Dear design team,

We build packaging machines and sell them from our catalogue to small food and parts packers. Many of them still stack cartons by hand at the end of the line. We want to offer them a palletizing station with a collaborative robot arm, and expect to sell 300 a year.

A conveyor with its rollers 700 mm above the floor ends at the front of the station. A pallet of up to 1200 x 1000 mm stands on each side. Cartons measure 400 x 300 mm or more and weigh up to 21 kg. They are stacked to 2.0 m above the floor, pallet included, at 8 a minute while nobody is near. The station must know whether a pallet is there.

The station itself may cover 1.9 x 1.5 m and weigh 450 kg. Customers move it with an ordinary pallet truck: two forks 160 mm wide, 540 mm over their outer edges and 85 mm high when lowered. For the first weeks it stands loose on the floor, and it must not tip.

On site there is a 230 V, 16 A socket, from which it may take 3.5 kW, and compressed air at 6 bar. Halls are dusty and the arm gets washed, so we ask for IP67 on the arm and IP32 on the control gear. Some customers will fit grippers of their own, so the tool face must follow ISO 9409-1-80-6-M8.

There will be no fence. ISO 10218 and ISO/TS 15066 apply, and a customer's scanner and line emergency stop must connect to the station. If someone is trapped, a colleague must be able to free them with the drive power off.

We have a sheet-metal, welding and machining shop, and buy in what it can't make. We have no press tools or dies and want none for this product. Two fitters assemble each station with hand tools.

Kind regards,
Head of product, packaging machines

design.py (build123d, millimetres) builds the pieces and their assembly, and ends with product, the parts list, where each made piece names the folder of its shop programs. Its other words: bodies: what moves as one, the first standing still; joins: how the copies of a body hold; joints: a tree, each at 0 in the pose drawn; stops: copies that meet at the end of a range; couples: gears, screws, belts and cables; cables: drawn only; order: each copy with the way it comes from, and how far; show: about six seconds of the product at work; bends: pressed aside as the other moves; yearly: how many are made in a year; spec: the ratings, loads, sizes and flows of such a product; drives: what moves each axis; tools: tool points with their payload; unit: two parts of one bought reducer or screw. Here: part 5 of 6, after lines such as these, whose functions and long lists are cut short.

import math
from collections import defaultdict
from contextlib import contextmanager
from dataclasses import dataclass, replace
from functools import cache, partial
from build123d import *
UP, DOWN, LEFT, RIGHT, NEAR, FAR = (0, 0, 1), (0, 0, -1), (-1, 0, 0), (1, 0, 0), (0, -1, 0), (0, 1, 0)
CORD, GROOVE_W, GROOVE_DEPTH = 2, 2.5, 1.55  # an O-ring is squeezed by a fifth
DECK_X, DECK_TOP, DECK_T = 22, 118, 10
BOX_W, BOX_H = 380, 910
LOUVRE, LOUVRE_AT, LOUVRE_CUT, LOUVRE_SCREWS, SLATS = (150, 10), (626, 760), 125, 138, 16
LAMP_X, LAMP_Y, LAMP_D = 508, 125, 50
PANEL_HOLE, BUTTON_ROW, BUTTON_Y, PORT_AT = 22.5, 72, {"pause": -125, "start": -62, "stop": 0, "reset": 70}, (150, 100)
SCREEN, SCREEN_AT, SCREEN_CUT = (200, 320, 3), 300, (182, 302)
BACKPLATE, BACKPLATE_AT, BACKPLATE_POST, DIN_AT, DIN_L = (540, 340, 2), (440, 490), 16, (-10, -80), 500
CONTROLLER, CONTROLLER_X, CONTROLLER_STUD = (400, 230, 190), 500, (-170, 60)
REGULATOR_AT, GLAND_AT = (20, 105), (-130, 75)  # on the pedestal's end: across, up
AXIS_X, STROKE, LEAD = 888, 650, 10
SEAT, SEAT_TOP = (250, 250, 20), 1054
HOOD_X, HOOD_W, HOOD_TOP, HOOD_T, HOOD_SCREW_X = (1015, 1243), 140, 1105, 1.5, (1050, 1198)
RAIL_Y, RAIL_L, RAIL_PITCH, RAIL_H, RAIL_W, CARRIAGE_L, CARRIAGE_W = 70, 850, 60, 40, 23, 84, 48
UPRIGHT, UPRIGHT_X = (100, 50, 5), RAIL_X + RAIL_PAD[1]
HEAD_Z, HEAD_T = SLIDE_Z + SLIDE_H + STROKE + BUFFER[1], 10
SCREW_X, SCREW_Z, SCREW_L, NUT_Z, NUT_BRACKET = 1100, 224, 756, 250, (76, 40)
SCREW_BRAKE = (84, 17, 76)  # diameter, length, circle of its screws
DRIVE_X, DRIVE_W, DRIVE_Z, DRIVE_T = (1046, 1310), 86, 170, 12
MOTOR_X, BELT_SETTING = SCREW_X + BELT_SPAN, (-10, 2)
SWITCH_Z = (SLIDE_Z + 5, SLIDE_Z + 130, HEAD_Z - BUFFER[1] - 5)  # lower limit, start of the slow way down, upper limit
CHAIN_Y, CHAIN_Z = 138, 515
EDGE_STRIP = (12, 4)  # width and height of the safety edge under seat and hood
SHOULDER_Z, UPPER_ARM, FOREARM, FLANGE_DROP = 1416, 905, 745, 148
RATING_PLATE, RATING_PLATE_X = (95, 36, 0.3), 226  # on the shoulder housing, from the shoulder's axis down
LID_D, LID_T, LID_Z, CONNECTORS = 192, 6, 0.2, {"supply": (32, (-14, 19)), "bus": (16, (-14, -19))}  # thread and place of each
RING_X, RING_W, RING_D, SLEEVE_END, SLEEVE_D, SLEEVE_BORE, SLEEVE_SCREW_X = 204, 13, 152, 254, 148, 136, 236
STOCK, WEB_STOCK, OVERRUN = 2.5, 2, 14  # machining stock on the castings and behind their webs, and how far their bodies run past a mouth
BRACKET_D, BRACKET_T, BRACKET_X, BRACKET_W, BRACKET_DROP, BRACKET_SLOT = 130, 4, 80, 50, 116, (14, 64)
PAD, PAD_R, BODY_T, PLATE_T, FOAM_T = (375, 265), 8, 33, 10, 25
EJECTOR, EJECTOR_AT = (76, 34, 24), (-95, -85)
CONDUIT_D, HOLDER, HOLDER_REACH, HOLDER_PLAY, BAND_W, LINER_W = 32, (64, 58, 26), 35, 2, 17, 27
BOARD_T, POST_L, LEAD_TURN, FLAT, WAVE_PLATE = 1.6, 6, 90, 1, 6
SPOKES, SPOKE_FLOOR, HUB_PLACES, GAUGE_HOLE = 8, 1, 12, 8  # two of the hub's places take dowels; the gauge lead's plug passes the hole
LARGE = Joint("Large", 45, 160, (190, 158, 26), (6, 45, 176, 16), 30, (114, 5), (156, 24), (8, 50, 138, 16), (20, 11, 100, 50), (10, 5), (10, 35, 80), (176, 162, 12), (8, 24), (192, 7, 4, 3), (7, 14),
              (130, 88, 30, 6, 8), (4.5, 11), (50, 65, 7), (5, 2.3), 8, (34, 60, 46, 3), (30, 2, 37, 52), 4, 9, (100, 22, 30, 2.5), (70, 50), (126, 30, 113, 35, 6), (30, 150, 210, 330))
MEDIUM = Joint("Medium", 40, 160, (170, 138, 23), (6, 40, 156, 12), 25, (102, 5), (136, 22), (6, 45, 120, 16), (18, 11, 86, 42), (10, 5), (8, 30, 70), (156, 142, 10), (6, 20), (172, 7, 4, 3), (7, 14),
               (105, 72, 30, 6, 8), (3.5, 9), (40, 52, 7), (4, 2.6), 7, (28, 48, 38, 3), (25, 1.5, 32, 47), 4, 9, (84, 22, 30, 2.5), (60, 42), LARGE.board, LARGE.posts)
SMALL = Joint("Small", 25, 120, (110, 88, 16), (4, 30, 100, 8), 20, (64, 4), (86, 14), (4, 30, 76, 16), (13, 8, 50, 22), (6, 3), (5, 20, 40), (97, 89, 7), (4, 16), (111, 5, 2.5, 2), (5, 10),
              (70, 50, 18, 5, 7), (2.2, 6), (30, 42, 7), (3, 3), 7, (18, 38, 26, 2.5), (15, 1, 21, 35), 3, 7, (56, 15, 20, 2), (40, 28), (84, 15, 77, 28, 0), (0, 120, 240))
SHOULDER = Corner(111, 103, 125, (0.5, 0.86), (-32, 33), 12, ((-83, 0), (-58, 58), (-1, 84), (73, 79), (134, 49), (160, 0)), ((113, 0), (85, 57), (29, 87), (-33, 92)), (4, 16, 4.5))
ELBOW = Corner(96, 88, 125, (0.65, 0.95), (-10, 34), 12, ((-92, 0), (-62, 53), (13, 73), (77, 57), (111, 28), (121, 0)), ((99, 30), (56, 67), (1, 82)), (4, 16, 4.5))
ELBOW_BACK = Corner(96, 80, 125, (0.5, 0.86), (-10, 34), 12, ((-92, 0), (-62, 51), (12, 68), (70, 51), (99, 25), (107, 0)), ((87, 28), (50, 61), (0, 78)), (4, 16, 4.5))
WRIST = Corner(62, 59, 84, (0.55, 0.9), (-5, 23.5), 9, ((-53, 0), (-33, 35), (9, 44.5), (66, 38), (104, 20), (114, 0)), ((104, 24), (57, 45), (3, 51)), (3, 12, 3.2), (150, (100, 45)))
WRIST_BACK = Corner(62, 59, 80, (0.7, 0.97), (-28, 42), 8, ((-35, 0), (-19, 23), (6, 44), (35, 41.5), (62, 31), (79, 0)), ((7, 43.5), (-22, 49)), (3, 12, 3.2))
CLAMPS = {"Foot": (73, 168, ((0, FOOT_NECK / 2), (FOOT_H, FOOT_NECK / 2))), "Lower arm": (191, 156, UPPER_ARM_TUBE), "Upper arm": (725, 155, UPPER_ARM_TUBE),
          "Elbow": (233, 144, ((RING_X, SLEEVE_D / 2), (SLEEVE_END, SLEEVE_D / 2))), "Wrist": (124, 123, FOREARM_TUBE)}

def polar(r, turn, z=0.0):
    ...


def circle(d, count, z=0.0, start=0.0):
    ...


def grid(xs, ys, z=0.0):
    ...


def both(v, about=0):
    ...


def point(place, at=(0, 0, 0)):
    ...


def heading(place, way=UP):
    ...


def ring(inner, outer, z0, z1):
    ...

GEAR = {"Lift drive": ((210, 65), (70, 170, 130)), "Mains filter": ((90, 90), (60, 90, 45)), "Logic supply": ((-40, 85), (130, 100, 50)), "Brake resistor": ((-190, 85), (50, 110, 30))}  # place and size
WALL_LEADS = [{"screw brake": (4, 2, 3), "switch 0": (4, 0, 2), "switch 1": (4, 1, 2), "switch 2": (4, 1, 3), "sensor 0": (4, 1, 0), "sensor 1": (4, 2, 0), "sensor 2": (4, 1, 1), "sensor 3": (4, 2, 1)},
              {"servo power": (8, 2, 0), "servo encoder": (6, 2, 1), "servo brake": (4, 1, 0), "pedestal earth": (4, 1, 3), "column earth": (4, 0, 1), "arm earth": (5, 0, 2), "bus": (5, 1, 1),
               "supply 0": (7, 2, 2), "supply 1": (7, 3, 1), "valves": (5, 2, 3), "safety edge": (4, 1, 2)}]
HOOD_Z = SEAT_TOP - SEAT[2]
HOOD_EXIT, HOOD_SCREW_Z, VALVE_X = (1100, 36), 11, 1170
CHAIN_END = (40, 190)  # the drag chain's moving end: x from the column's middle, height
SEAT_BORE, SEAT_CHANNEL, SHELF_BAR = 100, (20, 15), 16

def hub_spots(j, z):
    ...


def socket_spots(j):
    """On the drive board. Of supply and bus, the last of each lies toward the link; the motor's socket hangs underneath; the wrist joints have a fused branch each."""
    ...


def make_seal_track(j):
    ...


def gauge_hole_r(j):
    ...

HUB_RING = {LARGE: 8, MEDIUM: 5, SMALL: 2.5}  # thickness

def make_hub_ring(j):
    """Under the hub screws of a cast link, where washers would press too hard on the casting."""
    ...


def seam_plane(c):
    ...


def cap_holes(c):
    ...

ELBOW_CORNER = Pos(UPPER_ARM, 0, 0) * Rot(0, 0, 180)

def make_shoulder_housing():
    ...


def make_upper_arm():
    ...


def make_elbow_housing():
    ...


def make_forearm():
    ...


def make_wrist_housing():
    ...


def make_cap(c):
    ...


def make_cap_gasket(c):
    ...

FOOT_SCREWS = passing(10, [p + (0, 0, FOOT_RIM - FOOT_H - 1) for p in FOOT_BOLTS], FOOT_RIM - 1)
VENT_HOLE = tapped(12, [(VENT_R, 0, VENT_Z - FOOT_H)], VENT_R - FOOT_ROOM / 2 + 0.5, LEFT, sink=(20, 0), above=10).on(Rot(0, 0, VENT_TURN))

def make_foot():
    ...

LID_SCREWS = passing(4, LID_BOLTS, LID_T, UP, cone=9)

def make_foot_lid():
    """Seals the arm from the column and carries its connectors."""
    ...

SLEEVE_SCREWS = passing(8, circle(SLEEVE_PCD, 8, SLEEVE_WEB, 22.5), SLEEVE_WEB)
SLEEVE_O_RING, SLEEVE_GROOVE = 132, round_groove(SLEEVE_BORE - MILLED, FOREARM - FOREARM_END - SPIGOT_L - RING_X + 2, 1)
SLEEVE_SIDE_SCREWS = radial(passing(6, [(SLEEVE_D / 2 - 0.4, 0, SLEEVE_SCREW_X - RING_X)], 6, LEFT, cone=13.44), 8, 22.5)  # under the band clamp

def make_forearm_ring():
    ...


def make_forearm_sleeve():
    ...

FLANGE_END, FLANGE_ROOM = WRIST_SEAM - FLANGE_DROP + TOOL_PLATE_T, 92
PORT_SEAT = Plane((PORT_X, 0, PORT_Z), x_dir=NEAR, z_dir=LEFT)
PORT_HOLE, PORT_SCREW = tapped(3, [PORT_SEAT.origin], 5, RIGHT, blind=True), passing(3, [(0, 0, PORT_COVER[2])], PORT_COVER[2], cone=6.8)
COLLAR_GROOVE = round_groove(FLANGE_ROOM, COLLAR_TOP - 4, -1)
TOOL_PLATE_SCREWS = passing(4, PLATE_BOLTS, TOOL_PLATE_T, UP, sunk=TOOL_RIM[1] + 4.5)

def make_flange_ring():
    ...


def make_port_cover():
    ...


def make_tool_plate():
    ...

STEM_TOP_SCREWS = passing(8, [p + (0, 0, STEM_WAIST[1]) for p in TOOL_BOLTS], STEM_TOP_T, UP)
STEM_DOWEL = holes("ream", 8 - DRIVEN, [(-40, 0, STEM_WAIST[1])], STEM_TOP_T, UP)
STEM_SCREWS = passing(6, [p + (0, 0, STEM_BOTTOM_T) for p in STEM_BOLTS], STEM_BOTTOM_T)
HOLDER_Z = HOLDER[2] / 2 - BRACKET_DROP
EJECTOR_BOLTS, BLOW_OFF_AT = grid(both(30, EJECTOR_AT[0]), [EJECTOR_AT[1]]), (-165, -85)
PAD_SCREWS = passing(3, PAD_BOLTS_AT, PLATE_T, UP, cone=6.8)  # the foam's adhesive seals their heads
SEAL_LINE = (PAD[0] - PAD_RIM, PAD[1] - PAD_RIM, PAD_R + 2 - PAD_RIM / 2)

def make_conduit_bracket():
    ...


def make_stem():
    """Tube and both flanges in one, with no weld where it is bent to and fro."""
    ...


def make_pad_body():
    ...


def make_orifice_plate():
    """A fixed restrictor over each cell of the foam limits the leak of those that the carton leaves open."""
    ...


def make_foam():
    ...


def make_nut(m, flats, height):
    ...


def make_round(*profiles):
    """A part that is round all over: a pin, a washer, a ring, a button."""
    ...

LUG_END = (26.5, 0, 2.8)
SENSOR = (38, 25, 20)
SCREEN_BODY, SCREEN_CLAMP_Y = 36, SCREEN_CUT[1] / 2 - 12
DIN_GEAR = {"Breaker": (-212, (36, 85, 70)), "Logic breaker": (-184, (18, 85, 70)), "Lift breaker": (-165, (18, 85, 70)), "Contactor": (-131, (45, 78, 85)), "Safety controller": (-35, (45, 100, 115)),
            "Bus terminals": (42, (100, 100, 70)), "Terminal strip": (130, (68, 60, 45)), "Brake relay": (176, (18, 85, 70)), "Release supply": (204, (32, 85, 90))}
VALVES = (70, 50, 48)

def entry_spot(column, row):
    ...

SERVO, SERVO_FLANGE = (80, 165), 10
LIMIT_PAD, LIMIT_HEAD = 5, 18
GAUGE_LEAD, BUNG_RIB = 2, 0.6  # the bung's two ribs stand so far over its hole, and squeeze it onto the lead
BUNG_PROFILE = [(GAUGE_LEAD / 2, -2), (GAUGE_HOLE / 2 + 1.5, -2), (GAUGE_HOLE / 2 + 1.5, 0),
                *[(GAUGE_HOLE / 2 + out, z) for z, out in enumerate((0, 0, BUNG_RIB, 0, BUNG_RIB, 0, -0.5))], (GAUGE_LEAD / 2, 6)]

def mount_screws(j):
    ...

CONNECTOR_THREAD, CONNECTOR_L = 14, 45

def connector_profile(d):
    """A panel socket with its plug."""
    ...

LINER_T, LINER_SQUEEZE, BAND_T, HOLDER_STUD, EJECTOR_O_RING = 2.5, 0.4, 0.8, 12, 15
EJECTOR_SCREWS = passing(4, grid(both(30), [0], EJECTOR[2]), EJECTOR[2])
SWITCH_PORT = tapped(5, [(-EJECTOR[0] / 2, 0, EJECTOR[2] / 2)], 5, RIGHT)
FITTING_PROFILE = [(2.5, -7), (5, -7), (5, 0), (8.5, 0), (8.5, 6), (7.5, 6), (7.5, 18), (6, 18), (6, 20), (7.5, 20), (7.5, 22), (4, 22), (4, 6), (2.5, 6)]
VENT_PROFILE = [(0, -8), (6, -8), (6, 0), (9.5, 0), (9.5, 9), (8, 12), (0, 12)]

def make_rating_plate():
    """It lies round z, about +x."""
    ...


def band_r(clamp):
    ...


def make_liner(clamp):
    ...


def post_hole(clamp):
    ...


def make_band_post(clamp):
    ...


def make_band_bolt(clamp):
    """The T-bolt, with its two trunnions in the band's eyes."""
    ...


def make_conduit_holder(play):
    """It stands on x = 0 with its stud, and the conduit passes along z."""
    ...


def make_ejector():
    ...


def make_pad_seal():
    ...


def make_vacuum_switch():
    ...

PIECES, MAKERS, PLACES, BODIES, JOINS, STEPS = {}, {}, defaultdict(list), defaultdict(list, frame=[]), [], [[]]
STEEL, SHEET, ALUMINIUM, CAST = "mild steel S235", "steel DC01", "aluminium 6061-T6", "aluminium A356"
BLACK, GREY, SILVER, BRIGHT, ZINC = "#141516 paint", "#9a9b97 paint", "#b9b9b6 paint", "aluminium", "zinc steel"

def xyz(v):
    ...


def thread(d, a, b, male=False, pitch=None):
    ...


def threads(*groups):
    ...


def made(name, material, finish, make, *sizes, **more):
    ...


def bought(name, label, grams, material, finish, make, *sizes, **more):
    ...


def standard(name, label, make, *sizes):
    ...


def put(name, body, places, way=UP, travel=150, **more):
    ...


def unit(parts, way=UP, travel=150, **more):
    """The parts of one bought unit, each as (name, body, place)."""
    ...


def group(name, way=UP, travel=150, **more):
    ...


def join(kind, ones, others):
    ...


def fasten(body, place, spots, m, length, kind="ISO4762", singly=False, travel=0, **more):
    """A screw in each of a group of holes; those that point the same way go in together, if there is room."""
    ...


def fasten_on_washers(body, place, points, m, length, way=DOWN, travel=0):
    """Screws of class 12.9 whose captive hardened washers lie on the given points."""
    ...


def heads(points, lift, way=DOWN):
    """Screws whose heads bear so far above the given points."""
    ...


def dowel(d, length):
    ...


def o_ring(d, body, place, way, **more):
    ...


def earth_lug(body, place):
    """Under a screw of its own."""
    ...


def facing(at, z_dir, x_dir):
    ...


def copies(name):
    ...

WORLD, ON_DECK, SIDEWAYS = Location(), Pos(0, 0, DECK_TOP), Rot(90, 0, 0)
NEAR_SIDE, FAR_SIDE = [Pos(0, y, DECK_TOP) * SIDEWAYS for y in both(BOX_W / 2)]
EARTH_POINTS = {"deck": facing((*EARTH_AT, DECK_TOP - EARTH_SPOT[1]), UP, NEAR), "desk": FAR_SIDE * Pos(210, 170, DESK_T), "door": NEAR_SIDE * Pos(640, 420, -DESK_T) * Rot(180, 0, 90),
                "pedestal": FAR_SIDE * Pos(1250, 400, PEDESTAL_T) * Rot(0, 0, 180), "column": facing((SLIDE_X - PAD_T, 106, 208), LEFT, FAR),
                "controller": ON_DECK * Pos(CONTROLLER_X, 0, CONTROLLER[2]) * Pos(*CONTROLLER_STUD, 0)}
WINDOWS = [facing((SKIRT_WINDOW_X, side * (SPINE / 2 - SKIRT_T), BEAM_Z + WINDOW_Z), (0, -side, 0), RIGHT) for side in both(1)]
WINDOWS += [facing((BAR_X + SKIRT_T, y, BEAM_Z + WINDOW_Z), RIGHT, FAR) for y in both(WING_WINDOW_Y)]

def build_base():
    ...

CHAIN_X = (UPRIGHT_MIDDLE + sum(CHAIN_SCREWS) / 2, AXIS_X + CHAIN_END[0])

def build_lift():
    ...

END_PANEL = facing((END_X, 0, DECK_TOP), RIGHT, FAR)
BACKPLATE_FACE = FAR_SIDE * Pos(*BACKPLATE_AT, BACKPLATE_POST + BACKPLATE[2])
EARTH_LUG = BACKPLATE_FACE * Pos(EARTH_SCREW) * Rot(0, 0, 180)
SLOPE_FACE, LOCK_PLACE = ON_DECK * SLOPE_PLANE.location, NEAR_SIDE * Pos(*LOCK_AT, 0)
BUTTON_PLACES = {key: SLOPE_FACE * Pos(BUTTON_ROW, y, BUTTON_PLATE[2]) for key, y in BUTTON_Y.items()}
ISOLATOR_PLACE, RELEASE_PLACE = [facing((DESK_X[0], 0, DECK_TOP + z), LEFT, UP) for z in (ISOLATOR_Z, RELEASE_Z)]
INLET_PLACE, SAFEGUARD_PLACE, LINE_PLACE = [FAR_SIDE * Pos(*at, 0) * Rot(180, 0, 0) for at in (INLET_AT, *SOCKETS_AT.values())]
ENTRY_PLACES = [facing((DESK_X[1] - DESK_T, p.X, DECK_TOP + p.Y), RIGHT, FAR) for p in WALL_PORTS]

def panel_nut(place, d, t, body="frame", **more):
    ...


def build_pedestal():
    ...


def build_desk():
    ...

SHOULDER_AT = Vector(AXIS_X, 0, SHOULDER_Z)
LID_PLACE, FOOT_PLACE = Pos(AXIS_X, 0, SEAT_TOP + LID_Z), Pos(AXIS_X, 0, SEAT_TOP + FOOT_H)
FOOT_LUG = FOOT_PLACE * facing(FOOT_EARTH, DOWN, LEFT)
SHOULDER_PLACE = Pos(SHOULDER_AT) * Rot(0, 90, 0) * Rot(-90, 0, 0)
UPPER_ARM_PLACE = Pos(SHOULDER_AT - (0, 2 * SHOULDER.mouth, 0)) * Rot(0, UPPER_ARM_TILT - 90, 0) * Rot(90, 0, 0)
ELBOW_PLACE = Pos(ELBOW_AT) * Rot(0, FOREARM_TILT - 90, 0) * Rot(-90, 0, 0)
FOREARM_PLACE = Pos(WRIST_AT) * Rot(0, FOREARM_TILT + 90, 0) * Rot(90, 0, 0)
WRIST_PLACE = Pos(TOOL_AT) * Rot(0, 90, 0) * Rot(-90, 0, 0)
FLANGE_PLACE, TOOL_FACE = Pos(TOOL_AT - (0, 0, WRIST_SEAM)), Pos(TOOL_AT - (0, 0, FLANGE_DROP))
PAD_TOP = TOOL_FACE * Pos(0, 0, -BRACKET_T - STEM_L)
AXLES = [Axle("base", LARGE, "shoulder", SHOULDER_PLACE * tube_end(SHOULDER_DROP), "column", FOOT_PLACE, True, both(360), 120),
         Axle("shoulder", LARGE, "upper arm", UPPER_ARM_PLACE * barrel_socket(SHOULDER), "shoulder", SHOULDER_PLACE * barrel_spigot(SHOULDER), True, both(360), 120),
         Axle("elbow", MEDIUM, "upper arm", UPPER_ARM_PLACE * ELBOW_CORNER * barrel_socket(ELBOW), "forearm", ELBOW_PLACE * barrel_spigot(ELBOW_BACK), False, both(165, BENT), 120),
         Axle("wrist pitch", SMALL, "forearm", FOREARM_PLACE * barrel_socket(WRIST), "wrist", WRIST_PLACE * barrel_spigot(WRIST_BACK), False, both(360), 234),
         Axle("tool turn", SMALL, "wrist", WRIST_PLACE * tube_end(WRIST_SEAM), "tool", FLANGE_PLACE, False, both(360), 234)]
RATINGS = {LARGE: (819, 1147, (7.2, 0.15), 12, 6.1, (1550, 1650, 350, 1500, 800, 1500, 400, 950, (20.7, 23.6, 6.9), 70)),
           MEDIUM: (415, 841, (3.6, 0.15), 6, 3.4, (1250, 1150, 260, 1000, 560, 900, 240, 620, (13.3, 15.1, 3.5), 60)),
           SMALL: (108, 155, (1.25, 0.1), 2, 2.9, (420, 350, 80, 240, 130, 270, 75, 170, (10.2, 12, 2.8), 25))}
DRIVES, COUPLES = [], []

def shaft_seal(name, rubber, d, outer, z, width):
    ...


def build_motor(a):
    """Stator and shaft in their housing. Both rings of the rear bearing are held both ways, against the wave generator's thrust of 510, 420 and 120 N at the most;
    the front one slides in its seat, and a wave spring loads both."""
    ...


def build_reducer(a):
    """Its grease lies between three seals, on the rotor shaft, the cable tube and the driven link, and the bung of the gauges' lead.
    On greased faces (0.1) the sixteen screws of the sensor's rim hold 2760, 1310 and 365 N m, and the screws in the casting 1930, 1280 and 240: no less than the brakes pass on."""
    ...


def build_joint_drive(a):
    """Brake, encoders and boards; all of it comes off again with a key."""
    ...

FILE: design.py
def build_cartridge(a):
    """Motor, reducer, torque sensor, brake, encoders and drive, built up as one and screwed into the casting."""
    j, outward = a.size, heading(a.housing, DOWN)
    with group(a.name + " cartridge", outward, 250):
        motor = build_motor(a)
        build_reducer(a)
        build_joint_drive(a)
    fasten(a.holder, a.housing, mount_screws(j), *j.mount[:2])
    DRIVES.append({"joint": a.name, "by": motor, "rated": RATINGS[j][0], "peak": RATINGS[j][1], "speed": a.speed, "brake": True})
    return put(shaft_seal(f"{j.name} seal", "NBR", j.link[0], j.seal[0], 0, j.seal[1]), a.holder, a.housing, outward)


def driven_link(a, name, material, finish, make, place):
    """With the seal's track, which retaining compound bonds and seals on its spigot."""
    j = a.size
    with group(name.lower(), heading(a.output, DOWN)):
        link = put(made(name, material, finish, make), a.driven, place)
        join("glue", link, put(made(f"{j.name} seal track", "stainless steel 420", "ground steel", make_seal_track, j), a.driven, a.output, heading(a.output), 30))
    return link


def close_hub(a, link, stock=0):
    """At 45, 25 and 9.5 kN a screw, friction alone holds 2700, 1300 and 285 N m: more than the brakes pass on. A bung shuts the hole round the gauges' lead."""
    j = a.size
    if stock:  # a casting
        put(made(f"{j.name} hub ring", "steel C45", "bright steel", make_hub_ring, j), a.driven, a.output, heading(a.output, DOWN))
        fasten(a.driven, a.output, heads(hub_spots(j, j.web_z), HUB_RING[j], UP), *j.hub[:2])
    else:
        fasten_on_washers(a.driven, a.output, hub_spots(j, j.web_z), *j.hub[:2], UP)
    bung = bought("Lead bung", f"ribbed sealing bung, NBR, for a hole of {GAUGE_HOLE} and a lead of {GAUGE_LEAD}", 0.6, "rubber NBR", "black rubber", make_round, BUNG_PROFILE)
    join("press", link, put(bung, a.driven, a.output * Pos(polar(gauge_hole_r(j), 180, j.web_z - stock)), heading(a.output, DOWN), 10))


def close_corner(name, corner, body, place):
    way = heading(place)
    put(made(f"{name} gasket", "rubber NBR", "#3a3a3a rubber", make_cap_gasket, corner), body, place * seam_plane(corner).location, way)
    put(made(f"{name} cap", CAST, SILVER, make_cap, corner), body, place, way)
    fasten(body, place, cap_holes(corner)[0], *corner.screw[:2], travel=100)


def along(place, x, side):
    """On a link's centre line: z runs along the link, and x points to one side."""
    return place * facing((x, 0, 0), RIGHT, (0, side, 0))


CLAMP_PLACES = {"Foot": facing((AXIS_X, 0, SEAT_TOP + CLAMPS["Foot"][0]), UP, FAR), "Lower arm": along(UPPER_ARM_PLACE, CLAMPS["Lower arm"][0], 1), "Upper arm": along(UPPER_ARM_PLACE, CLAMPS["Upper arm"][0], 1),
                "Elbow": along(ELBOW_PLACE, CLAMPS["Elbow"][0], -1), "Wrist": along(FOREARM_PLACE, CLAMPS["Wrist"][0], -1)}
TOOL_HOLDER = TOOL_FACE * Pos(BRACKET_X, 0, HOLDER_Z)


def holder(body, place, grips):
    """Those at foot and tool grip the conduit's ends and let them turn; it slides through those on the links."""
    name, kind, play = ("Conduit clamp", "with a rib that grips the corrugation", 0) if grips else ("Conduit holder", "sliding", HOLDER_PLAY)
    bought(name, f"conduit holder for size {CONDUIT_D}, {kind}, with stud M8", 55, "PA6", "#1c1d1f plastic", make_conduit_holder, play, threads=[thread(8, (0, 0, 0), (-HOLDER_STUD, 0, 0), True)])
    put(name, body, place, heading(place, RIGHT), 60)


def band_clamp(name, body, link):
    clamp, place = CLAMPS[name], CLAMP_PLACES[name]
    r, bolt = band_r(clamp), place * Rot(0, 0, 165 if name == "Foot" else 180)
    label = f"lined band clamp {round(2 * r)} with T-bolt and holder post"
    liner, _ = unit([(bought(f"{name} liner", label, round(0.6 * r), "rubber", "black rubber", make_liner, clamp), body, place),
                     (bought(f"{name} band", label, round(0.67 * r), "stainless steel", "stainless steel", make_round, ring(2 * r, 2 * (r + BAND_T), *both(BAND_W / 2)), flexible=True), body, place)], in_place="opened")
    put(bought(f"{name} band bolt", label, 70, "stainless steel", "stainless steel", make_band_bolt, clamp), body, bolt, heading(bolt, RIGHT), 60)
    put(bought(f"{name} band post", label, 60, "stainless steel", "stainless steel", make_band_post, clamp, threads=threads(post_hole(clamp))), body, place, heading(place, RIGHT), 60)
    join("clamp", [liner], link)
    holder(body, place * Pos(clamp[1] - HOLDER_REACH, 0, 0), grips=name == "Foot")


def close_foot():
    earth_lug("column", FOOT_LUG)
    with group("foot lid", DOWN):
        put(made("Foot lid", ALUMINIUM, BRIGHT, make_foot_lid), "column", LID_PLACE)
        o_ring(LID_D - 3, "column", LID_PLACE * Pos(0, 0, LID_T / 2), UP)
        for (d, at), name, rating in zip(CONNECTORS.values(), ("Supply connector", "Bus connector"), ("48 V 63 A, two poles and earth", "60 V, eight poles, screened")):
            place = LID_PLACE * Pos(*at, 0) * Rot(180, 0, 0)
            put(bought(name, f"panel socket M{d} with plug, IP67, {rating}", d * d // 5, "brass", "nickel", make_round, connector_profile(d), threads=[thread(d, (0, 0, 0), (0, 0, -CONNECTOR_THREAD), True, 1.5)]), "column", place, DOWN)
            panel_nut(place, d, LID_T, "column")
    fasten("column", LID_PLACE, LID_SCREWS, 4, 16, "ISO10642")


def build_arm():
    base, shoulder, elbow, pitch, turn = AXLES
    with group("shoulder", UP, 200):
        housing = driven_link(shoulder, "Shoulder housing", CAST, SILVER, make_shoulder_housing, SHOULDER_PLACE)
        plate = bought("Rating plate", f"rating plate {RATING_PLATE[0]} x {RATING_PLATE[1]}, self-adhesive aluminium foil", 2.8, "aluminium", "#cfcac6 paint", make_rating_plate, flexible=True)
        join("glue", housing, put(plate, "shoulder", facing(SHOULDER_AT - (0, 0, RATING_PLATE_X), DOWN, NEAR), NEAR, 30))
        join("press", housing, build_cartridge(base))
        foot = driven_link(base, "Foot", ALUMINIUM, SILVER, make_foot, FOOT_PLACE)
        close_hub(base, foot)
        close_foot()
        place = Plane(VENT_HOLE.spots[0][0], z_dir=-VENT_HOLE.spots[0][1]).location
        vent = bought("Vent plug", "pressure equalising plug M12, IP67", 14, "stainless steel", "stainless steel", make_round, VENT_PROFILE, threads=[thread(12, (0, 0, 0), (0, 0, -8), True)])
        put(vent, "column", FOOT_PLACE * place, heading(place), 40)
    fasten("column", FOOT_PLACE, FOOT_SCREWS, 10, 40, singly=True)
    with group("upper arm", NEAR):
        upper_arm = put(made("Upper arm", CAST, SILVER, make_upper_arm), "upper arm", UPPER_ARM_PLACE)
        join("press", upper_arm, build_cartridge(shoulder) + build_cartridge(elbow))
    close_hub(shoulder, housing, WEB_STOCK)
    close_hub(elbow, driven_link(elbow, "Elbow housing", CAST, SILVER, make_elbow_housing, ELBOW_PLACE), WEB_STOCK)
    place, outward = along(ELBOW_PLACE, RING_X, 1), heading(ELBOW_PLACE, RIGHT)
    with group("sleeve", outward):
        sleeve = put(made("Forearm sleeve", ALUMINIUM, SILVER, make_forearm_sleeve), "forearm", place)
        put(made("Forearm ring", ALUMINIUM, "#a82a2c paint", make_forearm_ring), "forearm", place, -outward)
        o_ring(SLEEVE_O_RING, "forearm", place * Pos(0, 0, GROOVE_DEPTH / 2), -outward)
        o_ring(SLEEVE_BORE - 1, "forearm", place * Pos(0, 0, SLEEVE_GROOVE[0][1] + GROOVE_W / 2), outward)
    fasten("forearm", place, SLEEVE_SCREWS, 8, 25)
    with group("forearm", outward):
        forearm = put(made("Forearm", CAST, SILVER, make_forearm), "forearm", FOREARM_PLACE)
        join("press", forearm, build_cartridge(pitch))
    fasten("forearm", place, SLEEVE_SIDE_SCREWS, 6, 16, "ISO10642")
    wrist = driven_link(pitch, "Wrist housing", CAST, SILVER, make_wrist_housing, WRIST_PLACE)
    close_hub(pitch, wrist, WEB_STOCK)
    join("press", wrist, build_cartridge(turn))
    close_hub(turn, driven_link(turn, "Flange ring", ALUMINIUM, BRIGHT, make_flange_ring, FLANGE_PLACE))
    put(made("Port cover", "aluminium 5052-H32", BRIGHT, make_port_cover), "tool", FLANGE_PLACE * PORT_SEAT.location, LEFT, 20)
    fasten("tool", FLANGE_PLACE * PORT_SEAT.location, PORT_SCREW, 3, 6, "ISO10642")
    with group("tool plate", DOWN):
        put(made("Tool plate", ALUMINIUM, BRIGHT, make_tool_plate), "tool", TOOL_FACE)
        o_ring(FLANGE_ROOM - 3, "tool", TOOL_FACE * Pos(0, 0, COLLAR_GROOVE[0][1] + GROOVE_W / 2), UP)
    fasten("tool", TOOL_FACE, TOOL_PLATE_SCREWS, 4, 16, travel=30)
    close_corner("Shoulder", SHOULDER, "shoulder", SHOULDER_PLACE)
    close_corner("Shoulder", SHOULDER, "upper arm", UPPER_ARM_PLACE)
    close_corner("Elbow", ELBOW, "upper arm", UPPER_ARM_PLACE * ELBOW_CORNER)
    close_corner("Elbow back", ELBOW_BACK, "forearm", ELBOW_PLACE)
    close_corner("Wrist", WRIST, "forearm", FOREARM_PLACE)
    close_corner("Wrist back", WRIST_BACK, "wrist", WRIST_PLACE)
    for name, body, link in (("Foot", "column", foot), ("Lower arm", "upper arm", upper_arm), ("Upper arm", "upper arm", upper_arm), ("Elbow", "forearm", sleeve), ("Wrist", "forearm", forearm)):
        band_clamp(name, body, link)


EJECTOR_PLACE = PAD_TOP * Pos(*EJECTOR_AT, 0)


def build_gripper():
    plate = PAD_TOP * Pos(0, 0, -BODY_T - PLATE_T)
    with group("stem", DOWN):
        stem = put(made("Stem", ALUMINIUM, "#b0b1b0 paint", make_stem), "tool", PAD_TOP)
        join("press", stem, put(dowel(8, 18), "tool", PAD_TOP * Pos(STEM_DOWEL.spots[0][0])))
        put(made("Conduit bracket", "aluminium 5052-H32", BLACK, make_conduit_bracket), "tool", TOOL_FACE)
    fasten("tool", PAD_TOP, STEM_TOP_SCREWS, 8, 20, singly=True)
    holder("tool", TOOL_HOLDER, grips=True)
    put(standard("Nut M8", "ISO4032 M8", make_nut, 8, 13, 6.8), "tool", TOOL_HOLDER * Pos(-BRACKET_T, 0, 0) * Rot(0, -90, 0), LEFT, 20)
    with group("pad", DOWN):
        put(made("Pad body", ALUMINIUM, "#232426 paint", make_pad_body), "tool", PAD_TOP * Pos(0, 0, -BODY_T))
        seal = bought("Pad seal", f"endless O-ring cord {CORD}, NBR, for a groove of {SEAL_LINE[0]:g} x {SEAL_LINE[1]:g}", 5, "rubber NBR", "black rubber", make_pad_seal)
        put(seal, "tool", PAD_TOP * Pos(0, 0, GROOVE_DEPTH / 2 - BODY_T), DOWN, 20)
        bright = put(made("Orifice plate", ALUMINIUM, BRIGHT, make_orifice_plate), "tool", plate, DOWN)
        fasten("tool", plate, PAD_SCREWS, 3, 16, "ISO10642")
        join("glue", bright, put(made("Foam", "foam", "#1a1a1a rubber", make_foam), "tool", plate * Pos(0, 0, -FOAM_T), DOWN))
        with group("ejector"):
            put(bought("Ejector", "multi-stage vacuum ejector, 0.5 MPa, 400 l/min", 130, "PBT", "#b3ab9c plastic", make_ejector, threads=threads(SWITCH_PORT)), "tool", EJECTOR_PLACE)
            o_ring(EJECTOR_O_RING, "tool", EJECTOR_PLACE * Pos(0, 0, GROOVE_DEPTH / 2), DOWN)
        fasten("tool", EJECTOR_PLACE, EJECTOR_SCREWS, 4, 30)
        switch = bought("Vacuum switch", "vacuum switch 24 V PNP, M5", 15, "PBT", "black plastic", make_vacuum_switch, threads=[thread(5, (0, 0, 0), (0, 0, -4.5), True)])
        put(switch, "tool", EJECTOR_PLACE * facing(SWITCH_PORT.spots[0][0], LEFT, UP), LEFT, 40)
        fitting = bought("Blow-off fitting", "push-in fitting M10 with sealing ring, for tube 8", 14, "brass", "nickel", make_round, FITTING_PROFILE, threads=[thread(10, (0, 0, 0), (0, 0, -7), True)])
        put(fitting, "tool", PAD_TOP * Pos(*BLOW_OFF_AT, 0), UP, 40)
    fasten("tool", PAD_TOP, STEM_SCREWS, 6, 20)


for build in (build_base, build_lift, build_desk, build_pedestal, build_arm, build_gripper):
    build()


CABLES = []
POWER, BUS, EARTH, SIGNAL, MAINS, AIR = "#d2691e rubber", "#6a3d9a rubber", "#7fb41e rubber", "#77797c rubber", "black rubber", "#7fb2d8 plastic"


def on(body, place, *points):
    """Stations of a cable in a place's coordinates: x, y, z, and after them its direction where that is fixed."""
    return [(body, point(place, p[:3]), heading(place, p[3]) if len(p) > 3 else None) for p in points]


def fixed(*points):
    return on("frame", WORLD, *points)


def back(stations):
    return [(body, p, way and -way) for body, p, way in stations[::-1]]


def cable(d, finish, *runs):
    stations, through = [s for run in runs for s in run], []
    for k, (body, p, way) in enumerate(stations):
        steps = [b[1] - a[1] for a, b in zip(stations[max(k - 1, 0):k + 1], stations[max(k, 1):k + 2])]
        through.append([body, [round(c, 1) for c in p], xyz((way or sum((s / s.length ** 2 for s in steps), Vector())).normalized())])
    CABLES.append({"d": d, "finish": finish, "through": through})


def terminal(name, across=0, up=0):
    """Leads out of the front of a unit on the backplate."""
    (x, y), depth = (GEAR[name][0], GEAR[name][1][2]) if name in GEAR else ((DIN_AT[0] + DIN_GEAR[name][0], DIN_AT[1]), DIN_GEAR[name][1][2])
    return on("frame", BACKPLATE_FACE, (x + across, y + up, depth, UP), (x + across, y + up, 125, UP))


def panel_tail(place):
    return on("frame", place, (0, 0, -42, DOWN))


def controller(x, y=0):
    return fixed((CONTROLLER_X + x, y, DECK_TOP + CONTROLLER[2], UP))


def wall_port(name):
    """Straight through the lead's own hole in its cable entry."""
    place, spot = next((place, entry_spot(*leads[name][1:])) for place, leads in zip(ENTRY_PLACES, WALL_LEADS) if name in leads)
    return on("frame", place, *[(spot.X, spot.Y, z, UP) for z in both(12)])


def drag_chain(dx, dy):
    return fixed((CHAIN_X[0] + dx, CHAIN_Y + dy, CHAIN_Z, UP), (CHAIN_X[0] + dx, CHAIN_Y + dy, CHAIN_Z + 45, UP)) + on("column", WORLD, (CHAIN_X[1] - dx, CHAIN_Y + dy, CHAIN_END[1] + 45, DOWN), (CHAIN_X[1] - dx, CHAIN_Y + dy, CHAIN_END[1], DOWN))


def up_the_column(dx, dy):
    """From the desk's side of the drag chain to the inside of the column."""
    x, y = CHAIN_X[1] - dx, CHAIN_Y + dy
    return drag_chain(dx, dy) + on("column", WORLD, (x, y - 44, 137, NEAR), (x, y - 88, 180, UP))


def to_chain(name, dy, dz):
    return wall_port(name) + fixed((900, 168 + dy, 380 + dz, RIGHT), (1040, 168 + dy, 390 + dz, RIGHT))


def bridge(d, finish, a, b):
    """From one unit on the backplate to another."""
    (_, p, _), (_, q, _) = a[-1], b[-1]
    cable(d, finish, a, [("frame", (p + q) / 2 + Vector(NEAR) * min((p - q).length / 2, 70), None)], back(b))


def wire_desk():
    cable(9, MAINS, panel_tail(INLET_PLACE), fixed((135, 60, 300), (150, 0, 560, UP)), back(panel_tail(ISOLATOR_PLACE * Pos(0, 5, 0))))
    cable(9, MAINS, panel_tail(ISOLATOR_PLACE * Pos(0, -5, 0)), fixed((170, -20, 590)), back(terminal("Breaker", 0, 12)))
    cable(4, EARTH, panel_tail(INLET_PLACE * Pos(9, 0, 0)), fixed((140, 95, 300), (150, 150, 550, UP)), back(on("frame", EARTH_LUG, (*LUG_END, RIGHT))))
    bridge(8, MAINS, terminal("Breaker", 0, -12), terminal("Mains filter", -15, 0))
    bridge(8, MAINS, terminal("Mains filter", 15, -20), terminal("Contactor", 0, 14))
    bridge(8, MAINS, terminal("Mains filter", 0, 25), terminal("Logic breaker", 0, 12))
    bridge(5, MAINS, terminal("Logic breaker", 0, -12), terminal("Logic supply", 40, 20))
    bridge(6, MAINS, terminal("Contactor", -8, -12), terminal("Contactor", 56, -12))
    bridge(8, MAINS, terminal("Contactor", 48, 14), terminal("Lift breaker", 0, 12))
    bridge(7, MAINS, terminal("Lift breaker", 0, -12), terminal("Lift drive", 0, 60)[:1])
    cable(8, MAINS, terminal("Contactor", 40, 0), fixed((325, -10, 470, DOWN)), back(controller(-170, -10)))
    bridge(5, MAINS, terminal("Lift drive", -20, 30)[:1], terminal("Brake resistor"))
    bridge(5, POWER, terminal("Logic supply", 0, -20), terminal("Terminal strip", 0, 12))
    for name in ("Safety controller", "Bus terminals"):
        bridge(4, POWER, terminal("Terminal strip", -20, -12), terminal(name, 10, -14))
    for across in (12, 60):
        bridge(3, SIGNAL, terminal("Safety controller", -12, 0), terminal("Contactor", across, 4))
    bridge(3, SIGNAL, terminal("Safety controller", 12, 14), terminal("Lift drive", -20, -20)[:1])
    for x, name in ((-120, "Safety controller"), (-60, "Bus terminals"), (150, "Lift drive")):
        cable(5, BUS, controller(x, -20), fixed((CONTROLLER_X + x, -20, 450, UP)), back(terminal(name)[:1 if name == "Lift drive" else 2]))
    cable(4, POWER, controller(30, -20), fixed((CONTROLLER_X + 30, -20, 450, UP)), back(terminal("Terminal strip")))
    for k, (key, y) in enumerate(BUTTON_Y.items()):
        target = terminal("Safety controller", -10, 16) if key == "stop" else terminal("Bus terminals", 6 * k - 44, 16)
        cable(4, SIGNAL, panel_tail(BUTTON_PLACES[key]), fixed((220, y / 3 - 30, 680)), back(target))
    cable(5, BUS, panel_tail(SLOPE_FACE * Pos(*PORT_AT, 0)), fixed((250, -50, 700), (360, -70, 480, DOWN)), back(controller(-140, -70)))
    cable(7, BUS, on("frame", SLOPE_FACE, (SCREEN_AT, -40, -SCREEN_BODY, DOWN)), fixed((400, -70, 600, DOWN)), back(controller(-100, -70)))
    for y in both(LAMP_Y):
        cable(4, SIGNAL, panel_tail(ON_DECK * Pos(LAMP_X, y, BOX_H)), fixed((470, -20, 760, DOWN)), back(terminal("Bus terminals", 20 + y / 20, 16)))
    cable(3, POWER, on("frame", FAR_SIDE, (LOUVRE_AT[0], LOUVRE_AT[1], 58, UP)), fixed((560, -10, 700, DOWN)), back(terminal("Terminal strip", 20, 14)))
    cable(3, POWER, on("door", NEAR_SIDE, (LOUVRE_AT[0], LOUVRE_AT[1], -58, DOWN), (LOUVRE_AT[0] + 30, LOUVRE_AT[1] - 120, -80, NEAR)), fixed((680, -90, 520), (600, -30, 470)), back(terminal("Terminal strip", 26, -8)))


def wire_safety():
    """The outside safeguard and the line, the two-core cable of the lift's safety edge, and the key that frees the arm's brakes."""
    cable(7, SIGNAL, panel_tail(SAFEGUARD_PLACE), fixed((215, 70, 300), (300, 10, 440)), back(terminal("Safety controller", -15, -16)))
    cable(6, SIGNAL, panel_tail(LINE_PLACE), fixed((255, 80, 300), (380, 5, 430)), back(terminal("Bus terminals", -42, -16)))
    rim, channel = HOOD_W / 2 - EDGE_STRIP[0], HOOD_Z + 2.5
    cable(4, SIGNAL, terminal("Safety controller", -5, -16), fixed((610, 8, 410)), to_chain("safety edge", -6, 10), up_the_column(1, -8),
          on("column", WORLD, (AXIS_X + 26, 6, 900, UP), (AXIS_X + 26, 6, channel - 22, UP), (AXIS_X + SEAT_BORE / 2, 6, channel, RIGHT), (HOOD_X[0] + 2, 6, channel, RIGHT),
             (HOOD_X[0] + 20, rim - 12, HOOD_Z - EDGE_STRIP[1] / 2, FAR), (HOOD_X[0] + 20, rim, HOOD_Z - EDGE_STRIP[1] / 2, FAR)))
    bridge(4, POWER, terminal("Terminal strip", 8, 0), terminal("Release supply", 0, 14))
    cable(4, POWER, terminal("Release supply", 0, 0), fixed((420, -50, 640, LEFT), (170, -10, 710)), back(panel_tail(RELEASE_PLACE * Pos(0, 5, 0))))
    cable(4, POWER, panel_tail(RELEASE_PLACE * Pos(0, -5, 0)), fixed((180, -30, 690), (420, -55, 520), (CONTROLLER_X + 100, -50, 400, DOWN)), back(controller(100, -50)))
    cable(3, SIGNAL, panel_tail(RELEASE_PLACE * Pos(-6, 0, 0)), fixed((190, -20, 670)), back(terminal("Safety controller", 0, 16)))


def wire_earth():
    """The DIN rail and its earth terminals lie on the backplate, which the inlet's earth reaches first."""
    x = CHAIN_X[1]
    ways = {"deck": fixed((420, -60, 420, LEFT), (262, -110, 300, DOWN), (268, -85, 150)), "desk": fixed((420, 20, 400, LEFT), (300, 150, 340), (280, 178, 296)), "door": fixed((660, -90, 430), (645, -165, 470)),
            "pedestal": fixed((630, 10, 430)) + wall_port("pedestal earth") + fixed((900, 176, 410, RIGHT), (1150, 182, 510)),
            "column": fixed((625, 5, 425)) + to_chain("column earth", -22, 0) + drag_chain(0, 0) + on("column", WORLD, (x + 22, CHAIN_Y + 18, 162, (1, 1, 0)), (x + 44, CHAIN_Y + 26, 190, UP)),
            "controller": fixed((500, 20, 400, LEFT), (410, 55, 325))}
    for k, (name, way) in enumerate(ways.items()):
        lug = on(name if name in BODIES else "frame", EARTH_POINTS[name] * Pos(0, 0, 1), (*LUG_END, RIGHT))
        cable(4, EARTH, terminal("Terminal strip", 6 * k - 12, -18), way, back(lug))
    for k, name in enumerate(GEAR):
        bridge(4, EARTH, terminal("Terminal strip", 6 * k - 30, 18), terminal(name, 16, 30)[:1 if name == "Lift drive" else 2])
    at = Vector(CONNECTORS["supply"][1]) - (8, 0, 0)
    cable(5, EARTH, terminal("Terminal strip", 24, -18), fixed((635, 0, 420)), to_chain("arm earth", -16, 8), up_the_column(-1, 8), on("column", LID_PLACE, *[(at.X, at.Y, z, UP) for z in (-200, -CONNECTOR_L)]))
    cable(4, EARTH, on("column", LID_PLACE, (at.X, at.Y, CONNECTOR_THREAD, UP), (-36, 30, 34), (-48, 54, 48, FAR)), back(on("column", FOOT_LUG, (*LUG_END, RIGHT))))


def wire_lift():
    """Both brakes hang on the brake relay, which has its own fused 24 V; its coil needs the lift drive's output and the safety controller's at once."""
    for name, up in (("Lift drive", -40), ("Brake relay", 16)):
        bridge(4, POWER, terminal("Terminal strip", 28, up / 8 + 4), terminal(name, 0, up)[:1 if name in GEAR else 2])
    bridge(3, SIGNAL, terminal("Lift drive", -20, -70)[:1], terminal("Brake relay", 4, 6))
    bridge(3, SIGNAL, terminal("Safety controller", 16, 2), terminal("Brake relay", -4, 6))
    leads = (("servo power", 8, POWER, terminal("Lift drive", 20, -70)[:1], 4, 96), ("servo encoder", 6, BUS, terminal("Lift drive", 0, -70)[:1], 0, 136), ("servo brake", 4, POWER, terminal("Brake relay", 4, -14), -6, 96))
    for k, (name, d, finish, start, dx, height) in enumerate(leads):
        x, z = MOTOR_X + dx, DRIVE_Z + DRIVE_T + height
        cable(d, finish, start, fixed((680 - 15 * k, 0, 470, DOWN), (705, 100, 375 + 12 * k)), wall_port(name), fixed((900, 168, 335 + 10 * k, RIGHT), (1160, 168 + dx, z + 10, RIGHT), (x, 105, z, NEAR), (x, SERVO[0] / 2 + 4, z, NEAR)))
    brake = (SCREW_X + 36, -22, HEAD_Z - SCREW_BRAKE[1] / 2)
    cable(4, POWER, terminal("Brake relay", -4, -14), fixed((660, -60, 450, DOWN)), wall_port("screw brake"), fixed((940, -150, 395, RIGHT), (1150, -115, 560, UP), (1185, -105, 900, UP), (1190, -60, 975), (1165, -26, brake[2], LEFT), (*brake, LEFT)))
    for k, z in enumerate(SWITCH_Z):
        start = terminal("Safety controller", 2, -16) if k == 1 else terminal("Bus terminals", 30 + 6 * k, -16)
        cable(4, SIGNAL, start, fixed((600, -90, 420 + 6 * k)), wall_port(f"switch {k}"), fixed((940, -160, 368 + 6 * k, RIGHT),
              *([(1030, -160, z + 40, DOWN)] if z < CHAIN_Z else [(1030, -160, CHAIN_Z, UP), (1030, -160, z - 40, UP)]), (1030, -RAIL_Y - UPRIGHT[1] / 2 - LIMIT_PAD - LIMIT_HEAD, z, FAR)))
    for k, place in enumerate(WINDOWS):
        dy, dz = 3 * (k % 2 * 2 - 1), 3 * (k // 2 * 2 - 1)
        gland, side = point(END_PANEL, (*GLAND_AT, 0)) + (0, dy, dz), math.copysign(1, place.position.Y)
        start = on("frame", place, (0, SENSOR[1] / 2 * -heading(place, FAR).Z, 16, (0, -heading(place, FAR).Z, 0)))
        under = [(1455, side * 355, 14, (0, -side, 0))] if k < 2 else [(1557, side * 500, 14, RIGHT), (1560, side * 380, 25)]
        cable(4, "black rubber", start, fixed(*under, (1450, -110 + side * 70, 55), (1417, -110 + 9 * k - 20, DECK_TOP - 8, UP), (1412, gland.Y + 4, gland.Z - 25), (gland.X + 34, gland.Y, gland.Z, LEFT), (gland.X - 12, gland.Y, gland.Z, LEFT),
                                              (1200, -172 + dy, 180 + dz, LEFT), (900, -172 + dy, 250 + dz)), back(wall_port(f"sensor {k}")), fixed((590, -100, 390 + 5 * k)), back(terminal("Bus terminals", 6 * k - 30, -16)))


def conduit(dy=0.0):
    """From the holder on the foot to the holder at the tool; it loops at each joint."""
    def held(name, body, way=1):
        return on(body, CLAMP_PLACES[name], (CLAMPS[name][1], dy, 0, (0, 0, way)))

    def loop(body, *points):
        return on(body, Pos(0, dy, 0), *points)

    return (held("Foot", "column") + loop("shoulder", (800, 160, 1262), (704, 110, 1248), (628, 10, 1190), (588, -90, 1254)) + loop("upper arm", (600, -165, 1370), (700, -238, 1515)) + held("Lower arm", "upper arm")
            + loop("upper arm", (962, -250, 1860)) + held("Upper arm", "upper arm") + loop("upper arm", (1277, -240, 2321), (1375, -195, 2438)) + loop("forearm", (1455, -105, 2465), (1514, -20, 2331)) + held("Elbow", "forearm")
            + loop("forearm", (1740, 0, 2102)) + held("Wrist", "forearm", -1) + loop("forearm", (2150, 0, 1846)) + loop("wrist", (2290, 35, 1752), (2305, 160, 1730)) + loop("tool", (2180, 175, 1697))
            + on("tool", TOOL_HOLDER, (HOLDER_REACH, dy, 0, DOWN)))


def wire_gripper():
    ends = on("column", CLAMP_PLACES["Foot"], (CLAMPS["Foot"][1], 0, -16, UP)), on("tool", TOOL_HOLDER, (HOLDER_REACH, 0, -HOLDER[2] / 2, DOWN))
    cable(CONDUIT_D, "#151515 plastic", ends[0], conduit()[1:-1], ends[1])
    cable(28, "black plastic", drag_chain(0, 0)[1:])
    inlet, outlet, level = VALVE_X - VALVES[0] / 2, HOOD_EXIT[0], HOOD_Z + HOOD_EXIT[1]

    def to_valves(dy):
        channel = HOOD_Z + SEAT_CHANNEL[1] / 2
        return on("column", WORLD, (AXIS_X + 14, dy, 900, UP), (AXIS_X + 14, dy, channel - 36, UP), (AXIS_X + SEAT_BORE / 2, dy, channel, RIGHT), (HOOD_X[0] + 5, dy, channel, RIGHT), (inlet - 25, dy - 10, SEAT_TOP + 24, RIGHT), (inlet, dy - 10, SEAT_TOP + 24, RIGHT))

    cable(10, AIR, on("frame", END_PANEL, (*REGULATOR_AT, -12, DOWN)), fixed((1305, 90, 215), (1230, 145, 235), (1140, 140, 400)), up_the_column(9, 6), to_valves(-4))
    cable(5, SIGNAL, terminal("Bus terminals", 0, -16), fixed((620, 0, 420)), to_chain("valves", 0, 18), up_the_column(9, -7), to_valves(6))
    blow_off, port = point(PAD_TOP, (*BLOW_OFF_AT, 10)), point(EJECTOR_PLACE, (-22, 0, EJECTOR[2]))
    switch = point(EJECTOR_PLACE, (-EJECTOR[0] / 2 - 9, 0, EJECTOR[2] / 2 + 10))
    for d, finish, dy, dz, end in ((8, AIR, 8, -3, blow_off), (8, "#e4e4e0 plastic", -1, 5, port), (4, SIGNAL, -8, -5, switch)):
        tail = on("tool", WORLD, (2060, 190 + dy, 1541), (1990, 200 + dy, 1553), (1925, 150 + dy, 1566 - 2 * abs(dy - 8) / 3), (end.X + 14, end.Y + 14, 1548 - abs(dy - 8) / 3), (*end, DOWN))
        cable(d, finish, on("column", WORLD, (inlet, 12 + dy, level + dz, LEFT), (outlet + dy / 2, HOOD_W / 2, level + dz, FAR), (1030, 160 + dy, 1058, LEFT), (935, 168 + dy, 1056, LEFT)), conduit(dy), tail)


PLUG_H = {"supply": 25, "branch": 17, "bus": 9, "gauges": 6, "encoder": 6, "brake": 9}  # mated: Mega-Fit, XT30, JST PH and GH


def plug(a, kind, spot, dx=0.0, dy=0.0):
    """Where a lead leaves its plug on a drive board."""
    return on(a.holder, a.housing, (spot.X + dx, spot.Y + dy, a.size.board_z + BOARD_T + PLUG_H[kind], UP))


def through_joint(a, at, end, rise=0.0):
    """From the output's side through the hollow shaft, and in an arch onto a plug of the drive board."""
    j, tip = a.size, point(a.housing.inverse(), end[0][1])
    span = tip - (*at, tip.Z)
    crown = tip - span / 2 + (0, 0, (rise or span.length / 2))
    return on(a.driven, a.housing, (*at, j.hub_z - 3, UP)) + on(a.holder, a.housing, (*at, crown.Z - span.length / 2, UP), (*crown, tuple(span))) + back(end)


def wire_supply():
    """The 50 A rail: two single cores of 10 mm2 to the foot, and from there three of 4 mm2 for each pole, from board to board as far as the elbow."""
    base, shoulder, elbow, *_ = AXLES
    at, (inward, onward) = Vector(CONNECTORS["supply"][1]), socket_spots(LARGE)["supply"]
    for dy in (0, 8):
        cable(7, POWER, controller(150, 50 + 3 * dy), fixed((690, 95 + 2 * dy, 385)), to_chain(f"supply {dy // 8}", dy, 0), up_the_column(-10, dy), on("column", LID_PLACE, *[(at.X, at.Y + dy - 4, z, UP) for z in (-200, -CONNECTOR_L)]))
    for p in grid(both(1), (-1, 0, 1)):
        x, y, pin = 2 * p.X, 4 * p.Y + 4, (2.85 * p.X, 5.7 * p.Y)
        cable(3.4, POWER, on("column", LID_PLACE, (at.X + x, at.Y + y - 4, CONNECTOR_THREAD, UP)), through_joint(base, (-x, y), plug(base, "supply", inward, *pin)))
        cable(3.4, POWER, plug(base, "supply", onward, *pin), on("shoulder", SHOULDER_PLACE, (35 - x, y, 35 - x, LEFT), (x, y, -25, DOWN)), through_joint(shoulder, (-x, y), plug(shoulder, "supply", inward, *pin)))
        way = [(85, 9 + pin[1], 70 - x, RIGHT), (250, 3 * y, 30 - x, RIGHT), (UPPER_ARM - 160, -2 * y, 30 - x, RIGHT), (UPPER_ARM - 98, -9 - pin[1], 47 - x), (UPPER_ARM - 63 - pin[0], -9 - pin[1], 62 - x / 2, RIGHT)]
        cable(3.4, POWER, plug(shoulder, "supply", onward, *pin), on("upper arm", UPPER_ARM_PLACE, *way), back(plug(elbow, "supply", onward, *pin)))


def wire_wrist():
    """Each wrist joint has its own pair of 2.5 mm2, behind a fuse of 15 A on the elbow's board."""
    _, _, elbow, pitch, turn = AXLES
    socket = socket_spots(SMALL)["supply"][0]
    for k, spot in enumerate(socket_spots(MEDIUM)["branch"]):
        for side in both(1):
            x, y = 4 * k - 2 + 2 * (2 * k - 1), 2 * side
            start = back(through_joint(elbow, (x, y), plug(elbow, "branch", spot, 2.5 * side))) + on("forearm", ELBOW_PLACE, (50, y, x, RIGHT), (FOREARM - 200, y, x, RIGHT))
            if k:
                cable(3, POWER, start, on("forearm", FOREARM_PLACE, (104, socket.Y + y, 28), (socket.X + 2.5 * side + 10, socket.Y + y, 52, LEFT)), back(plug(pitch, "branch", socket, 2.5 * side)))
            else:
                over = on("forearm", FOREARM_PLACE, (104, y - 2, 26), (50, y - 2, 42, LEFT), (16, y, 42, LEFT)) + on(pitch.holder, pitch.housing, (1.8, y, SMALL.board_z + 4, DOWN)) + on(pitch.driven, pitch.housing, (1.8, y, SMALL.hub_z - 3, DOWN))
                cable(3, POWER, start, over, on("wrist", WRIST_PLACE, (-12, 2, -46.5, LEFT), (-22, 2 + y, -46.5, LEFT), (-44, y + 3, -14), (-48, socket.Y + y, socket.X + 2.5 * side - 10, UP)), back(plug(turn, "branch", socket, 2.5 * side)))


def wire_bus():
    """Six cores from board to board: the bus pair, both channels of the safe torque off, the 48 V that frees a brake, and ground."""
    base, shoulder, elbow, pitch, turn = AXLES
    at, (inward, onward), (small_in, small_on), dy = CONNECTORS["bus"][1], socket_spots(LARGE)["bus"], socket_spots(SMALL)["bus"], -6
    cable(5, BUS, controller(150, 16), fixed((690, 78, 385)), to_chain("bus", -8, 0), up_the_column(-10, -8), on("column", LID_PLACE, (*at, -200, UP), (*at, -CONNECTOR_L, UP)))
    cable(5, BUS, on("column", LID_PLACE, (*at, CONNECTOR_THREAD, UP)), through_joint(base, (0, dy), plug(base, "bus", inward), 32))
    cable(5, BUS, plug(base, "bus", onward), on("shoulder", SHOULDER_PLACE, (40, dy, 30), (0, dy, -25, DOWN)), through_joint(shoulder, (0, dy), plug(shoulder, "bus", inward), 32))
    cable(5, BUS, plug(shoulder, "bus", onward), on("upper arm", UPPER_ARM_PLACE, (76, 2 * dy, 58, RIGHT), (250, 4 * dy, 18, RIGHT), (UPPER_ARM - 200, -4 * dy, 18, RIGHT), (UPPER_ARM - 66, -dy, 49, RIGHT)), back(plug(elbow, "bus", onward)))
    cable(3.5, BUS, back(through_joint(elbow, (0, 6.5), plug(elbow, "bus", inward), 26)), on("forearm", ELBOW_PLACE, (50, dy, 0, RIGHT), (FOREARM - 200, dy, 0, RIGHT)), on("forearm", FOREARM_PLACE, (104, -10, 26), (40, -4, 47, LEFT)), back(plug(pitch, "bus", small_on)))
    cable(3.5, BUS, back(through_joint(pitch, (-2.4, -2), plug(pitch, "bus", small_in), 11.5)), on("wrist", WRIST_PLACE, (-12, -2.6, -46, LEFT), (-30, -3, -47, LEFT), (-40, -3, -37.5, UP)), back(plug(turn, "bus", small_in)))


def wire_joints():
    """Motor, brake, encoders and gauges to their joint's own board; brake and encoders have flat leads."""
    for a in AXLES:
        j, spots, d = a.size, socket_spots(a.size), a.size.lead[0]
        top, edge = j.board_z + BOARD_T, 2 - j.board[0] / 2
        for k, phase in enumerate(circle(1.16 * d, 3, start=-30)):
            lead, pin, plug_z = j.lead_at + phase, spots["motor"] + ((1 - k) * (4.2 if j is SMALL else 11.4), 0, 0), j.board_z - (13 if j is SMALL else 16)
            cable(d, POWER, on(a.holder, a.housing, (lead.X, lead.Y, j.rear_z - 3, UP), (lead.X, lead.Y, j.brake_z + 2, UP), (pin.X, pin.Y, plug_z, UP)))
        for kind, finish, start in (("brake", POWER, (-j.brake[0] / 2, j.brake_z + j.brake[1] - 3, NEAR)), ("encoder", SIGNAL, (edge + 12, j.reader_z + BOARD_T + 1, NEAR))):
            spot, x = spots[kind], math.copysign(1.5, spots[kind].X)
            cable(1.2, finish, on(a.holder, a.housing, (x, *start), (x, edge, j.board_z, UP), (x / 2, edge + 3, top + PLUG_H[kind] - 1), ((x + spot.X) / 2, spot.Y - 1, top + PLUG_H[kind] + 3.6)), back(plug(a, kind, spot)))
        out, inside = -gauge_hole_r(j), j.tube[1] + 1.5 - j.tube[0] / 2
        cable(GAUGE_LEAD, SIGNAL, on(a.driven, a.output, (out, 0, j.rim_z - 1, DOWN), (out, 0, j.web_z - WEB_STOCK - 2, DOWN), ((out + inside) / 2, 0, j.web_z - 2 * j.hub[0] + 1, RIGHT), (inside, 0, j.web_z - 3, UP)),
              through_joint(a, (inside + 0.8 * (j is SMALL), 1.5 * (j is SMALL)), plug(a, "gauges", spots["gauges"]), 12)[1:])


for wire in (wire_desk, wire_safety, wire_earth, wire_lift, wire_gripper, wire_supply, wire_wrist, wire_bus, wire_joints):
    wire()


if __name__ == "__main__":
    assembly = Compound(children=[
        *copies("Deck"),  # Deck
        *copies("Cross tube"),  # Cross tube
        *copies("End tube"),  # End tube
        *copies("Front tube"),  # Front tube
        *copies("Skirt"),  # Skirt
        *copies("Wing wall"),  # Wing wall
        *copies("Wing cap"),  # Wing cap
        *copies("Foot plate"),  # Foot plate
        *copies("Wing plate"),  # Wing plate
        *copies("Hatch ledge"),  # Hatch ledge
        *copies("Earth stud"),  # Earth stud
        *copies("Earth terminal"),  # Earth terminal
        *copies("Toothed washer"),  # Toothed washer
        *copies("Nut M6"),  # Nut M6
        *copies("Dowel 8x20"),  # Dowel 8x20
        *copies("Levelling foot"),  # Levelling foot
        *copies("Foot pad"),  # Foot pad
        *copies("Lock nut M16"),  # Lock nut M16
        *copies("Thread cap"),  # Thread cap
        *copies("Sensor bracket"),  # Sensor bracket
        *copies("Clinch nut M4"),  # Clinch nut M4
        *copies("Pallet sensor"),  # Pallet sensor
        *copies("Cap screw M3x8"),  # Cap screw M3x8
        *copies("Sensor bezel"),  # Sensor bezel
        *copies("Button screw M4x10"),  # Button screw M4x10
        *copies("Rivet nut"),  # Rivet nut
        *copies("Bumper"),  # Bumper
        *copies("Cap screw M6x20"),  # Cap screw M6x20
        *copies("Hatch"),  # Hatch
        *copies("Countersunk screw M5x10"),  # Countersunk screw M5x10
        *copies("Lift sole"),  # Lift sole
        *copies("Near upright"),  # Near upright
        *copies("Far upright"),  # Far upright
        *copies("Rail pad"),  # Rail pad
        *copies("Gusset"),  # Gusset
        *copies("Tie plate"),  # Tie plate
        *copies("Lift head"),  # Lift head
        *copies("Rail"),  # Rail
        *copies("Carriage"),  # Carriage
        *copies("Cap screw M6x25"),  # Cap screw M6x25
        *copies("Buffer"),  # Buffer
        *copies("Drive plate"),  # Drive plate
        *copies("Bearing stand"),  # Bearing stand
        *copies("Fixed bearing housing"),  # Fixed bearing housing
        *copies("Fixed bearing"),  # Fixed bearing
        *copies("Cap screw M6x40"),  # Cap screw M6x40
        *copies("Ball screw"),  # Ball screw
        *copies("Ball nut"),  # Ball nut
        *copies("Nut bracket"),  # Nut bracket
        *copies("Key 6x16"),  # Key 6x16
        *copies("Screw brake"),  # Screw brake
        *copies("Screw brake disc"),  # Screw brake disc
        *copies("Lift servo"),  # Lift servo
        *copies("Lift servo shaft"),  # Lift servo shaft
        *copies("Motor bar"),  # Motor bar
        *copies("Cap screw M6x30"),  # Cap screw M6x30
        *copies("Key 5x16"),  # Key 5x16
        *copies("Screw pulley"),  # Screw pulley
        *copies("Set screw M5x8"),  # Set screw M5x8
        *copies("Motor pulley"),  # Motor pulley
        *copies("Timing belt"),  # Timing belt
        *copies("Drive post"),  # Drive post
        *copies("Washer screw M8x65"),  # Washer screw M8x65
        *copies("Floating bearing housing"),  # Floating bearing housing
        *copies("Floating bearing"),  # Floating bearing
        *copies("Cap screw M6x14"),  # Cap screw M6x14
        *copies("Cap screw M4x25"),  # Cap screw M4x25
        *copies("Cap screw M10x25"),  # Cap screw M10x25
        *copies("Slide"),  # Slide
        *copies("Cap screw M8x25"),  # Cap screw M8x25
        *copies("Column"),  # Column
        *copies("Column pad"),  # Column pad
        *copies("Column cap"),  # Column cap
        *copies("Column cover"),  # Column cover
        *copies("Countersunk screw M3x6"),  # Countersunk screw M3x6
        *copies("Cap screw M10x30"),  # Cap screw M10x30
        *copies("Limit switch"),  # Limit switch
        *copies("Cap screw M4x10"),  # Cap screw M4x10
        *copies("Slow zone switch"),  # Slow zone switch
        *copies("Fixed chain end"),  # Fixed chain end
        *copies("Cap screw M4x8"),  # Cap screw M4x8
        *copies("Moving chain end"),  # Moving chain end
        *copies("Robot controller"),  # Robot controller
        *copies("Cap screw M6x12"),  # Cap screw M6x12
        *copies("Desk near side"),  # Desk near side
        *copies("Door frame"),  # Door frame
        *copies("Hinge boss"),  # Hinge boss
        *copies("Desk roof"),  # Desk roof
        *copies("Desk front"),  # Desk front
        *copies("Desk wall"),  # Desk wall
        *copies("Desk far side"),  # Desk far side
        *copies("Near cable entry"),  # Near cable entry
        *copies("Far cable entry"),  # Far cable entry
        *copies("Standoff M5x16"),  # Standoff M5x16
        *copies("Filter fan"),  # Filter fan
        *copies("Button plate"),  # Button plate
        *copies("Pause button"),  # Pause button
        *copies("Panel nut M22"),  # Panel nut M22
        *copies("Push button"),  # Push button
        *copies("Stop button"),  # Stop button
        *copies("Service port"),  # Service port
        *copies("Lamp dome"),  # Lamp dome
        *copies("Lamp base"),  # Lamp base
        *copies("Isolator"),  # Isolator
        *copies("Mains inlet"),  # Mains inlet
        *copies("Panel nut M32"),  # Panel nut M32
        *copies("Release button"),  # Release button
        *copies("Safeguard socket"),  # Safeguard socket
        *copies("Line socket"),  # Line socket
        *copies("Screen"),  # Screen
        *copies("Screen clamp"),  # Screen clamp
        *copies("Backplate"),  # Backplate
        *copies("Lift drive"),  # Lift drive
        *copies("Button screw M4x6"),  # Button screw M4x6
        *copies("Mains filter"),  # Mains filter
        *copies("Logic supply"),  # Logic supply
        *copies("Brake resistor"),  # Brake resistor
        *copies("Earth lug"),  # Earth lug
        *copies("DIN rail"),  # DIN rail
        *copies("Breaker"),  # Breaker
        *copies("Logic breaker"),  # Logic breaker
        *copies("Lift breaker"),  # Lift breaker
        *copies("Contactor"),  # Contactor
        *copies("Safety controller"),  # Safety controller
        *copies("Bus terminals"),  # Bus terminals
        *copies("Terminal strip"),  # Terminal strip
        *copies("Brake relay"),  # Brake relay
        *copies("Release supply"),  # Release supply
        *copies("Button screw M5x10"),  # Button screw M5x10
        *copies("Door seal"),  # Door seal
        *copies("Hinge bush"),  # Hinge bush
        *copies("Door"),  # Door
        *copies("Lock case"),  # Lock case
        *copies("Lock handle"),  # Lock handle
        *copies("Hinge pin"),  # Hinge pin
        *copies("Lock tongue"),  # Lock tongue
        *copies("Outlet grille"),  # Outlet grille
        *copies("Button screw M4x8"),  # Button screw M4x8
        *copies("Pedestal top"),  # Pedestal top
        *copies("Pedestal near side"),  # Pedestal near side
        *copies("Pedestal far side"),  # Pedestal far side
        *copies("Pedestal end"),  # Pedestal end
        *copies("Regulator"),  # Regulator
        *copies("Cable gland"),  # Cable gland
        *copies("Panel nut M20"),  # Panel nut M20
        *copies("Seat"),  # Seat
        *copies("Dowel 8x24"),  # Dowel 8x24
        *copies("Safety edge"),  # Safety edge
        *copies("Countersunk screw M12x35"),  # Countersunk screw M12x35
        *copies("Gripper valves"),  # Gripper valves
        *copies("Hood"),  # Hood
